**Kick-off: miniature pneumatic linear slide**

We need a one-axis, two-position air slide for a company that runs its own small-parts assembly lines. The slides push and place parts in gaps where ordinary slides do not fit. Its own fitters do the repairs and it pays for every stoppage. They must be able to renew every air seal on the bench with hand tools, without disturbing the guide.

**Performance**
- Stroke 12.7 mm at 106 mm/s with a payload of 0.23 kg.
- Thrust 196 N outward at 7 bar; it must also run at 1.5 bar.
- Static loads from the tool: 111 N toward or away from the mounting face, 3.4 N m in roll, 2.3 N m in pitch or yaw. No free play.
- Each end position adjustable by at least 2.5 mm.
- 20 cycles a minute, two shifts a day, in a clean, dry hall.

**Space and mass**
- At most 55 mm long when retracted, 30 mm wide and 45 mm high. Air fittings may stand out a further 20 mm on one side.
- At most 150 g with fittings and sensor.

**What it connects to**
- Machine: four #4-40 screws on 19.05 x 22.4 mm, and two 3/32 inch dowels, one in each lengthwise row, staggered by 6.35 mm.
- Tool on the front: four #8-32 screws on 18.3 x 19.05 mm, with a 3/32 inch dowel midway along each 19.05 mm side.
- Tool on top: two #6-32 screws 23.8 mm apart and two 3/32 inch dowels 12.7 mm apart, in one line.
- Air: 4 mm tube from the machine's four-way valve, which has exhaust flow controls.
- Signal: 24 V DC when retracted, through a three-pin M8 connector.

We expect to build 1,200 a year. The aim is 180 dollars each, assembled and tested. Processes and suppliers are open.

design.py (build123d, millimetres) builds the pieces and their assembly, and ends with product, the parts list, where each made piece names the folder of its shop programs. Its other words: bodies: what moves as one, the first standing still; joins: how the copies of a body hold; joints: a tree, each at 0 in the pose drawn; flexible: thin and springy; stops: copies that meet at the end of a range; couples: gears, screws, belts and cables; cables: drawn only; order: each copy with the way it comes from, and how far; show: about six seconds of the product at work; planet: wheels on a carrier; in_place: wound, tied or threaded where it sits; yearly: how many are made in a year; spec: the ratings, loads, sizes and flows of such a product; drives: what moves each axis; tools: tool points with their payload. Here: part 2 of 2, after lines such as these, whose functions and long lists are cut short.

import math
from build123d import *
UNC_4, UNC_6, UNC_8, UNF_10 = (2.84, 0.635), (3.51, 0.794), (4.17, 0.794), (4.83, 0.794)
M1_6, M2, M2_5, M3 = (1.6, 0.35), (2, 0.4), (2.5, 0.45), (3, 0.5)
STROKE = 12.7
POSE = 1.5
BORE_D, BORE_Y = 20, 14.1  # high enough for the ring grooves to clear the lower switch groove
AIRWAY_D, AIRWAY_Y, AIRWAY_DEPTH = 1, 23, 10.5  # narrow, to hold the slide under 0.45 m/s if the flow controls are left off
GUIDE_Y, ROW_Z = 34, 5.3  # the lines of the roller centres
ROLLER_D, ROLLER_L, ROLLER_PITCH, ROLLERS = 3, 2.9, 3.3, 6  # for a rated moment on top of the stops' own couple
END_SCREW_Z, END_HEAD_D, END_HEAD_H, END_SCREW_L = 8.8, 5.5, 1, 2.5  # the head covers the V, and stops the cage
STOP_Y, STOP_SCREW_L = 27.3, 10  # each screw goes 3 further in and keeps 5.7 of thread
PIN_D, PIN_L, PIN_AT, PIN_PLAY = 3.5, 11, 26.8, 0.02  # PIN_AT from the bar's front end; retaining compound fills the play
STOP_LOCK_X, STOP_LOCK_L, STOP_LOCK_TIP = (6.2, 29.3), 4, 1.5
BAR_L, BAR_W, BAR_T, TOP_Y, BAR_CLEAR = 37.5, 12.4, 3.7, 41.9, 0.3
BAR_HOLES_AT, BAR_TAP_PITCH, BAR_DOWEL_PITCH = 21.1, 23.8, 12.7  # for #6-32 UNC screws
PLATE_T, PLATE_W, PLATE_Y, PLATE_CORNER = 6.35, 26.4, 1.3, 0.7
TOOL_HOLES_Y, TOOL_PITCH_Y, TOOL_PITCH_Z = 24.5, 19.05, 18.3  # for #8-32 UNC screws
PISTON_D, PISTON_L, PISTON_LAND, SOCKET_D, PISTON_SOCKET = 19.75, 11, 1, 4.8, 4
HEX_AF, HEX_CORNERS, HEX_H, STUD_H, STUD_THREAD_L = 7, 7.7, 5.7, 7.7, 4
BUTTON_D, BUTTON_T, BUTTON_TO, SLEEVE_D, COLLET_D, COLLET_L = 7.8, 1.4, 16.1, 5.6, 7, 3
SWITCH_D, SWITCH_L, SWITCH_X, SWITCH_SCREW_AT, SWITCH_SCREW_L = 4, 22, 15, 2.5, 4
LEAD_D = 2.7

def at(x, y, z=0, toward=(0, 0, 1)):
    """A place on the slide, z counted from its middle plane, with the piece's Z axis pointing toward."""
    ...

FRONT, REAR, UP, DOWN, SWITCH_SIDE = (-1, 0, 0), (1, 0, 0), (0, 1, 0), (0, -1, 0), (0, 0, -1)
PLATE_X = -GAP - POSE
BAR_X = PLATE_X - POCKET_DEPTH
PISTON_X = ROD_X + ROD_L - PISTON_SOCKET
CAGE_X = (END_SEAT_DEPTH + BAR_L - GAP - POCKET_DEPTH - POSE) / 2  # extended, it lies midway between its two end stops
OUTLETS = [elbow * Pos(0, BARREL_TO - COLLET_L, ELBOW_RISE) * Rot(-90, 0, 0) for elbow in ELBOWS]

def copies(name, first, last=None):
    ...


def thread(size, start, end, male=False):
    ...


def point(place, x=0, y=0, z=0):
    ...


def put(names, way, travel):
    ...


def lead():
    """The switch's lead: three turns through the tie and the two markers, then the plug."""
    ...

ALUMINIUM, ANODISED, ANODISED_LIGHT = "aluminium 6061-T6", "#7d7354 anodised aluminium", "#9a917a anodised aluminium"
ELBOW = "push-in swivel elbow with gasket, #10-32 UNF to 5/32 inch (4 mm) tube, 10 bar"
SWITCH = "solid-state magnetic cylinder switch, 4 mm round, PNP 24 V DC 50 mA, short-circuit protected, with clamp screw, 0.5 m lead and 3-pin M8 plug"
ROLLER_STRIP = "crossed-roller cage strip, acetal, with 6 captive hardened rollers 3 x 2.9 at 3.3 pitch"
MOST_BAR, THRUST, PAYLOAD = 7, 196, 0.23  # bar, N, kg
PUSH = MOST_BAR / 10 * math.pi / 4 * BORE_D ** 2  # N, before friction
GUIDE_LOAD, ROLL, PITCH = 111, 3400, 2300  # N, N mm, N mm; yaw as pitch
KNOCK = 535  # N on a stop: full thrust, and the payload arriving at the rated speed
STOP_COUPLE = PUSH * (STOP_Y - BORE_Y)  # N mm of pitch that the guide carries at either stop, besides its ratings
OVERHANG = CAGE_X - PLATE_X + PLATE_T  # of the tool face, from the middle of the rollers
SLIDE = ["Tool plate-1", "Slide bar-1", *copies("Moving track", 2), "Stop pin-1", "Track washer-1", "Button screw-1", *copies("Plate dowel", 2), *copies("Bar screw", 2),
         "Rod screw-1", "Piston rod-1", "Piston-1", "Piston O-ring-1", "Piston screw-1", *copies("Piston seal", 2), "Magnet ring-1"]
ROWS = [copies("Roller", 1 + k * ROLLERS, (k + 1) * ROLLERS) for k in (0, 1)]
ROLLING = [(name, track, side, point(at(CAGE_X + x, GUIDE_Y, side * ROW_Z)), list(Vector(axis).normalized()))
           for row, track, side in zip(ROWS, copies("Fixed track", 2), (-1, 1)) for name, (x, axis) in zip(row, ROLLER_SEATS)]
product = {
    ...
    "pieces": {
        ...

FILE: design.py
        "Slide bar": {"folder": "slide_bar", "material": ALUMINIUM, "finish": ANODISED_LIGHT},
        "Moving track": {"folder": "moving_track", "material": "bearing steel 100Cr6", "finish": "ground steel"},
        "Fixed track": {"folder": "fixed_track", "material": "case-hardening steel 16MnCr5", "finish": "ground steel"},
        "Stop pin": {"folder": "stop_pin", "material": "bearing steel 100Cr6", "finish": "ground steel"},
        "Piston rod": {"folder": "piston_rod", "material": "stainless steel 303", "finish": "polished stainless steel"},
        "Piston": {"folder": "piston", "material": ALUMINIUM, "finish": "aluminium"},
        "Rod guide": {"folder": "rod_guide", "material": ALUMINIUM, "finish": ANODISED},
        "Rod bush": {"folder": "rod_bush", "material": "phosphor bronze", "finish": "bronze"},
        "Rear cap": {"folder": "rear_cap", "material": ALUMINIUM, "finish": ANODISED},
        "Cage": {"bought": ROLLER_STRIP, "material": "acetal (POM)", "finish": "black plastic"},
        "Roller": {"bought": ROLLER_STRIP, "material": "bearing steel 100Cr6", "finish": "polished steel"},
        "Rod seal": {"bought": "U-cup rod seal 3/16 x 5/16 x 3/32 inch, NBR", "material": "rubber NBR", "finish": "black rubber"},
        "Piston seal": {"bought": "U-cup piston seal 15 x 20 x 2.4, NBR", "material": "rubber NBR", "finish": "black rubber"},
        "O-ring": {"bought": "ORING 18.5x1", "material": "rubber NBR"},
        "Piston O-ring": {"bought": "ORING 4.5x1", "material": "rubber NBR"},
        # The ring is filled with ferrite
        "Magnet ring": {"bought": "split flexible piston magnet ring 15 x 19.3 x 2, NBR-bonded ferrite", "material": "rubber NBR", "finish": "dark brown rubber", "grams": 0.9},
        "Retaining ring": {"bought": "internal retaining ring (circlip) DIN 472 21x1", "material": "spring steel", "finish": "blackened steel", "flexible": True},
        "Plate dowel": {"bought": "hardened dowel pin ISO 8734 2 m6 x 8", "material": "bearing steel 100Cr6", "finish": "ground steel"},
        "Stop screw": {"bought": "ISO4026 M3x10", "finish": "blackened steel"},
        "Preload screw": {"bought": "ISO4026 M3x3", "finish": "blackened steel"},
        "Stop lock": {"bought": "nylon-tipped set screw M2.5x4", "material": "alloy steel 42CrMo4", "finish": "blackened steel",
                      "threads": [thread(M2_5, (0, 0, 0), (0, 0, -STOP_LOCK_L), True)]},
        "Preload lock": {"bought": "ISO4026 M2x2", "finish": "blackened steel"},
        "End screw": {"bought": "wafer-head screw M1.6x2.5, head 5.5 x 1", "material": "stainless steel 304", "finish": "stainless steel",
                      "threads": [thread(M1_6, (0, 0, 0), (0, 0, -END_SCREW_L), True)]},
        "Track washer": {"bought": "large washer ISO 7093 3.2 x 9 x 0.8", "material": "stainless steel 304", "finish": "stainless steel"},
        "Button screw": {"bought": "ISO7380 M3x5", "finish": "blackened steel"},
        "Bar screw": {"bought": "ISO4762 M3x8", "finish": "blackened steel"},
        "Rod screw": {"bought": "ISO4762 M2.5x8", "finish": "blackened steel"},
        "Piston screw": {"bought": "ISO4762 M3x8", "finish": "blackened steel"},
        "Port gasket": {"bought": ELBOW, "material": "rubber NBR", "finish": "black rubber"},
        "Elbow stud": {"bought": ELBOW, "material": "brass C360", "finish": "brass", "threads": [thread(UNF_10, (0, 0, 0), (0, 0, -STUD_THREAD_L), True)]},
        "Elbow body": {"bought": ELBOW, "material": "PBT-GF30", "finish": "#d4d4ce plastic"},
        "Elbow collet": {"bought": ELBOW, "material": "stainless steel 304", "finish": "stainless steel"},
        "Release button": {"bought": ELBOW, "material": "acetal (POM)", "finish": "#f8602c plastic"},
        "Switch": {"bought": SWITCH, "material": "PBT-GF30", "finish": "#d4d4ce plastic",
                   "threads": [thread(M2, (SWITCH_SCREW_AT, 0, -SWITCH_D / 2), (SWITCH_SCREW_AT, 0, SWITCH_D / 2))]},
        "Switch screw": {"bought": SWITCH, "material": "stainless steel 304", "finish": "stainless steel",
                         "threads": [thread(M2, (0, 0, 0), (0, 0, -SWITCH_SCREW_L), True)]},
        "Plug": {"bought": SWITCH, "material": "PVC", "finish": "#8a8472 plastic"},
        "Plug insert": {"bought": SWITCH, "material": "PBT-GF30", "finish": "black plastic"},
        "Plug shell": {"bought": SWITCH, "material": "brass C360", "finish": "nickel"},
        "Plug pin": {"bought": SWITCH, "material": "brass C360", "finish": "gold"},
        "Cable tie": {"bought": "cable tie 2.5 x 100", "material": "PA6", "finish": "black plastic"},
        "Long marker": {"bought": "heat-shrink marker sleeve 4.8 / 2.4, 20 long", "material": "PVC", "finish": "#e9e2c6 plastic", "flexible": True},
        "Short marker": {"bought": "heat-shrink marker sleeve 4.8 / 2.4, 12 long", "material": "PVC", "finish": "#e4e5dc plastic", "flexible": True},
        "Label": {"bought": "self-adhesive polyester label 7/8 x 1/2 inch", "material": "PET", "finish": "white plastic"},
    },
    "bodies": {"body": ["Body-1"], "slide": SLIDE, "cages": copies("Cage", 2), **{name.lower(): [name] for row in ROWS for name in row}},
    "joins": [["Rod bush-1", "Rod guide-1", "press"], ["Label-1", "Body-1", "glue"],
              # Retaining compound beds the stop pin and all four tracks in their bare seats; the seats' walls carry the load
              *[[name, "Slide bar-1", "glue"] for name in ("Stop pin-1", *copies("Moving track", 2))],
              *[[name, "Body-1", "glue"] for name in copies("Fixed track", 2)],
              *[[f"Elbow collet-{k}", f"Elbow body-{k}", "press"] for k in (1, 2)]],
    "joints": [
        {"name": "stroke", "type": "slide", "on": "body", "moves": "slide", "at": point(at(PLATE_X, BORE_Y)), "axis": FRONT, "range": [-POSE, STROKE - POSE]},
        {"name": "cage travel", "type": "slide", "on": "body", "moves": "cages", "at": point(at(CAGE_X, GUIDE_Y)), "axis": FRONT, "range": [-POSE / 2, (STROKE - POSE) / 2]},
        *[{"name": f"{name.lower()} spin", "type": "hinge", "on": "cages", "moves": name.lower(), "at": centre, "axis": axis} for name, _, _, centre, axis in ROLLING],
    ],
    "couples": [{"follows": "cage travel", "drive": "stroke", "ratio": 0.5, "between": ["Roller-1", "Moving track-1"], "friction": True, "planet": True},
                *[{"follows": f"{name.lower()} spin", "drive": "cage travel", "ratio": math.copysign(math.degrees(2 / ROLLER_D), side * axis[1]),
                   "between": [name, track], "friction": True, "planet": True} for name, track, side, _, axis in ROLLING]],
    "stops": [{"joint": "stroke", "at": -POSE, "between": ["Stop pin-1", "Stop screw-2"]},
              {"joint": "stroke", "at": STROKE - POSE, "between": ["Stop pin-1", "Stop screw-1"]}],
    # One figure serves both ways: the rod's area takes 12 N off the pull, and seal friction a little off both
    "drives": [{"joint": "stroke", "by": ["Body-1", "Piston-1"], "rated": THRUST, "peak": THRUST, "speed": 106, "brake": False}],
    "tools": [{"on": "Tool plate-1", "at": point(at(PLATE_X - PLATE_T, TOOL_HOLES_Y)), "payload_kg": PAYLOAD}],
    # Air, 1.5 to 7 bar from the host's four-way valve: the rear elbow extends the slide, the front elbow retracts it.
    # The host's flow controls on the exhaust keep it to the rated speed, and the host guards the gap behind the plate.
    # The host's dump valve is the stop circuit; the slide has no brake, encoder or driver of its own.
    # 24 V DC, 60 mA at most, from the host's fused supply: plug pin 1 (brown) and pin 3 (blue) feed the switch,
    # pin 4 (black) takes its output to the host's input. The three cores are drawn as their one jacket
    "cables": [{"d": LEAD_D, "finish": "#aaa890 plastic", "through": lead()}],
    # Threadlocker goes on the rod, piston, bar, button and end screws. Seals and rollers are greased.
    # The rod guide is changed as a cartridge, with its seal and bush. The guide is preloaded once, for life.
    "order": [
        put("Body-1", (0, 0, 1), 40),
        {"group": "bar", "steps": [put("Slide bar-1", UP, 15),
                                   put("Stop pin-1", DOWN, 9),  # a fork on its flats holds it square while it cures
                                   put("Moving track-1", SWITCH_SIDE, 6), put("Moving track-2", (0, 0, 1), 6),  # clamped to the web while they cure
                                   put(copies("Plate dowel", 2), FRONT, 6)]},
        put("Fixed track-2", REAR, 40),  # clamped to the back of its slot while it cures
        put("Fixed track-1", REAR, 40),  # in slow compound, which stays wet until the preload is set
        put(copies("End screw", 2), FRONT, 6),
        put("@bar", UP, 16),  # onto a 0.3 shim, which lines up the Vs and is drawn out once the rollers are in
        put(["Cage-1", *ROWS[0]], REAR, 35),
        put(["Cage-2", *ROWS[1]], REAR, 35),
        put(copies("Preload screw", 3), SWITCH_SIDE, 6),  # to 30 N on each roller
        put(copies("Preload lock", 3), UP, 6),
        put(copies("End screw", 3, 4), REAR, 6),  # all four are now tightened on the body, and the guide is left to cure
        put("Track washer-1", REAR, 8),
        put("Button screw-1", REAR, 12),
        put("Stop screw-1", FRONT, 16),
        put("Stop screw-2", REAR, 14),
        {"group": "rear cap", "steps": [put("Rear cap-1", REAR, 6), put("O-ring-2", FRONT, 5)]},
        put("@rear cap", REAR, 8),
        put("Retaining ring-2", REAR, 6),
        {"group": "piston", "steps": [put("Piston-1", REAR, 15), put("Piston O-ring-1", FRONT, 5), put("Piston rod-1", FRONT, 8),
                                      put("Piston screw-1", REAR, 16),  # 0.5 N m, with the rod held by its flats
                                      put("Magnet ring-1", REAR, 10), put("Piston seal-1", FRONT, 30), put("Piston seal-2", REAR, 8)]},
        put("@piston", FRONT, 45),  # from the front: the U-cups pass clear under one airway and stop short of the other
        {"group": "rod guide", "steps": [put("Rod guide-1", REAR, 10), put("Rod seal-1", REAR, 10), put("Rod bush-1", REAR, 10), put("O-ring-1", REAR, 10)]},
        put("@rod guide", FRONT, 16),  # a thin sleeve carries the rod seal over the flats
        put("Retaining ring-1", FRONT, 8),
        put("Tool plate-1", FRONT, 8),
        put(copies("Bar screw", 2), FRONT, 12),  # 1.3 N m
        put("Rod screw-1", FRONT, 14),  # 0.5 N m, with a thin spanner on the rod's flats
        put(copies("Stop lock", 2), SWITCH_SIDE, 14),
        *[put([f"{name}-{k}" for name in ("Port gasket", "Elbow stud", "Elbow body", "Elbow collet", "Release button")], (0, 0, 1), 8) for k in (1, 2)],
        {"put": ["Long marker-1", "Short marker-1"], "in_place": "threaded"},  # over the switch, before it is fitted, and shrunk on the lead
        put(["Switch-1", "Switch screw-1", "Plug-1", "Plug insert-1", "Plug shell-1", *copies("Plug pin", 3)], REAR, 26),
        {"put": ["Cable tie-1"], "in_place": "tied"},
        put("Label-1", (0, 0, 1), 4),
    ],
    "show": [{"move": {"stroke": -POSE}, "seconds": 0.6}, {"move": {"stroke": STROKE - POSE}, "seconds": 1.2}, {"move": {"stroke": -POSE}, "seconds": 1.2},
             {"move": {"stroke": STROKE - POSE}, "seconds": 0.6}, {"move": {"stroke": -POSE}, "seconds": 0.6},
             {"move": {"stroke": STROKE - POSE}, "seconds": 0.6}, {"move": {"stroke": 0}, "seconds": 1.2}],
    "spec": {
        "grams": 138,
        "volts": 24,
        "work": [{"drive": "stroke", "by": "fluid", "out": "stroke", "travel": STROKE, "newtons": THRUST, "rated": round(PUSH)}],
        "loads": [{"in": "Body-1", "bar": MOST_BAR}, {"joint": "stroke", "newtons": KNOCK},
                  *[{"on": "Stop pin-1", "newtons": KNOCK, "way": way, "at": point(at(BAR_X + PIN_AT, STOP_Y))} for way in (FRONT, REAR)],
                  *[{"on": "Slide bar-1", "newtons": GUIDE_LOAD, "way": way, "at": point(at(BAR_X + BAR_HOLES_AT, TOP_Y))} for way in (UP, DOWN)],
                  # The moments, as forces on the tool plate: rated pitch plus the stops' couple either way, yaw, and roll with the yaw that comes with it
                  *[{"on": "Tool plate-1", "newtons": round(newtons), "way": way, "at": point(at(PLATE_X - PLATE_T, y))}
                    for newtons, way, y in (*[((PITCH + STOP_COUPLE) / OVERHANG, way, GUIDE_Y) for way in (UP, DOWN)],
                                            (PITCH / OVERHANG, SWITCH_SIDE, GUIDE_Y), (ROLL / (GUIDE_Y - PLATE_Y), SWITCH_SIDE, PLATE_Y))]],
        "flows": [{"of": "air", "bar": MOST_BAR, "in": point(outlet, z=COLLET_L), "out": point(at(x, BORE_Y + 6)), "open": {"stroke": 0}, "bore": AIRWAY_D}
                  for outlet, x in zip(OUTLETS, (PISTON_X - 2, PISTON_X + PISTON_L + 1))],
        "mates": [["Body-1", "holes 19.05"]],
    },
}
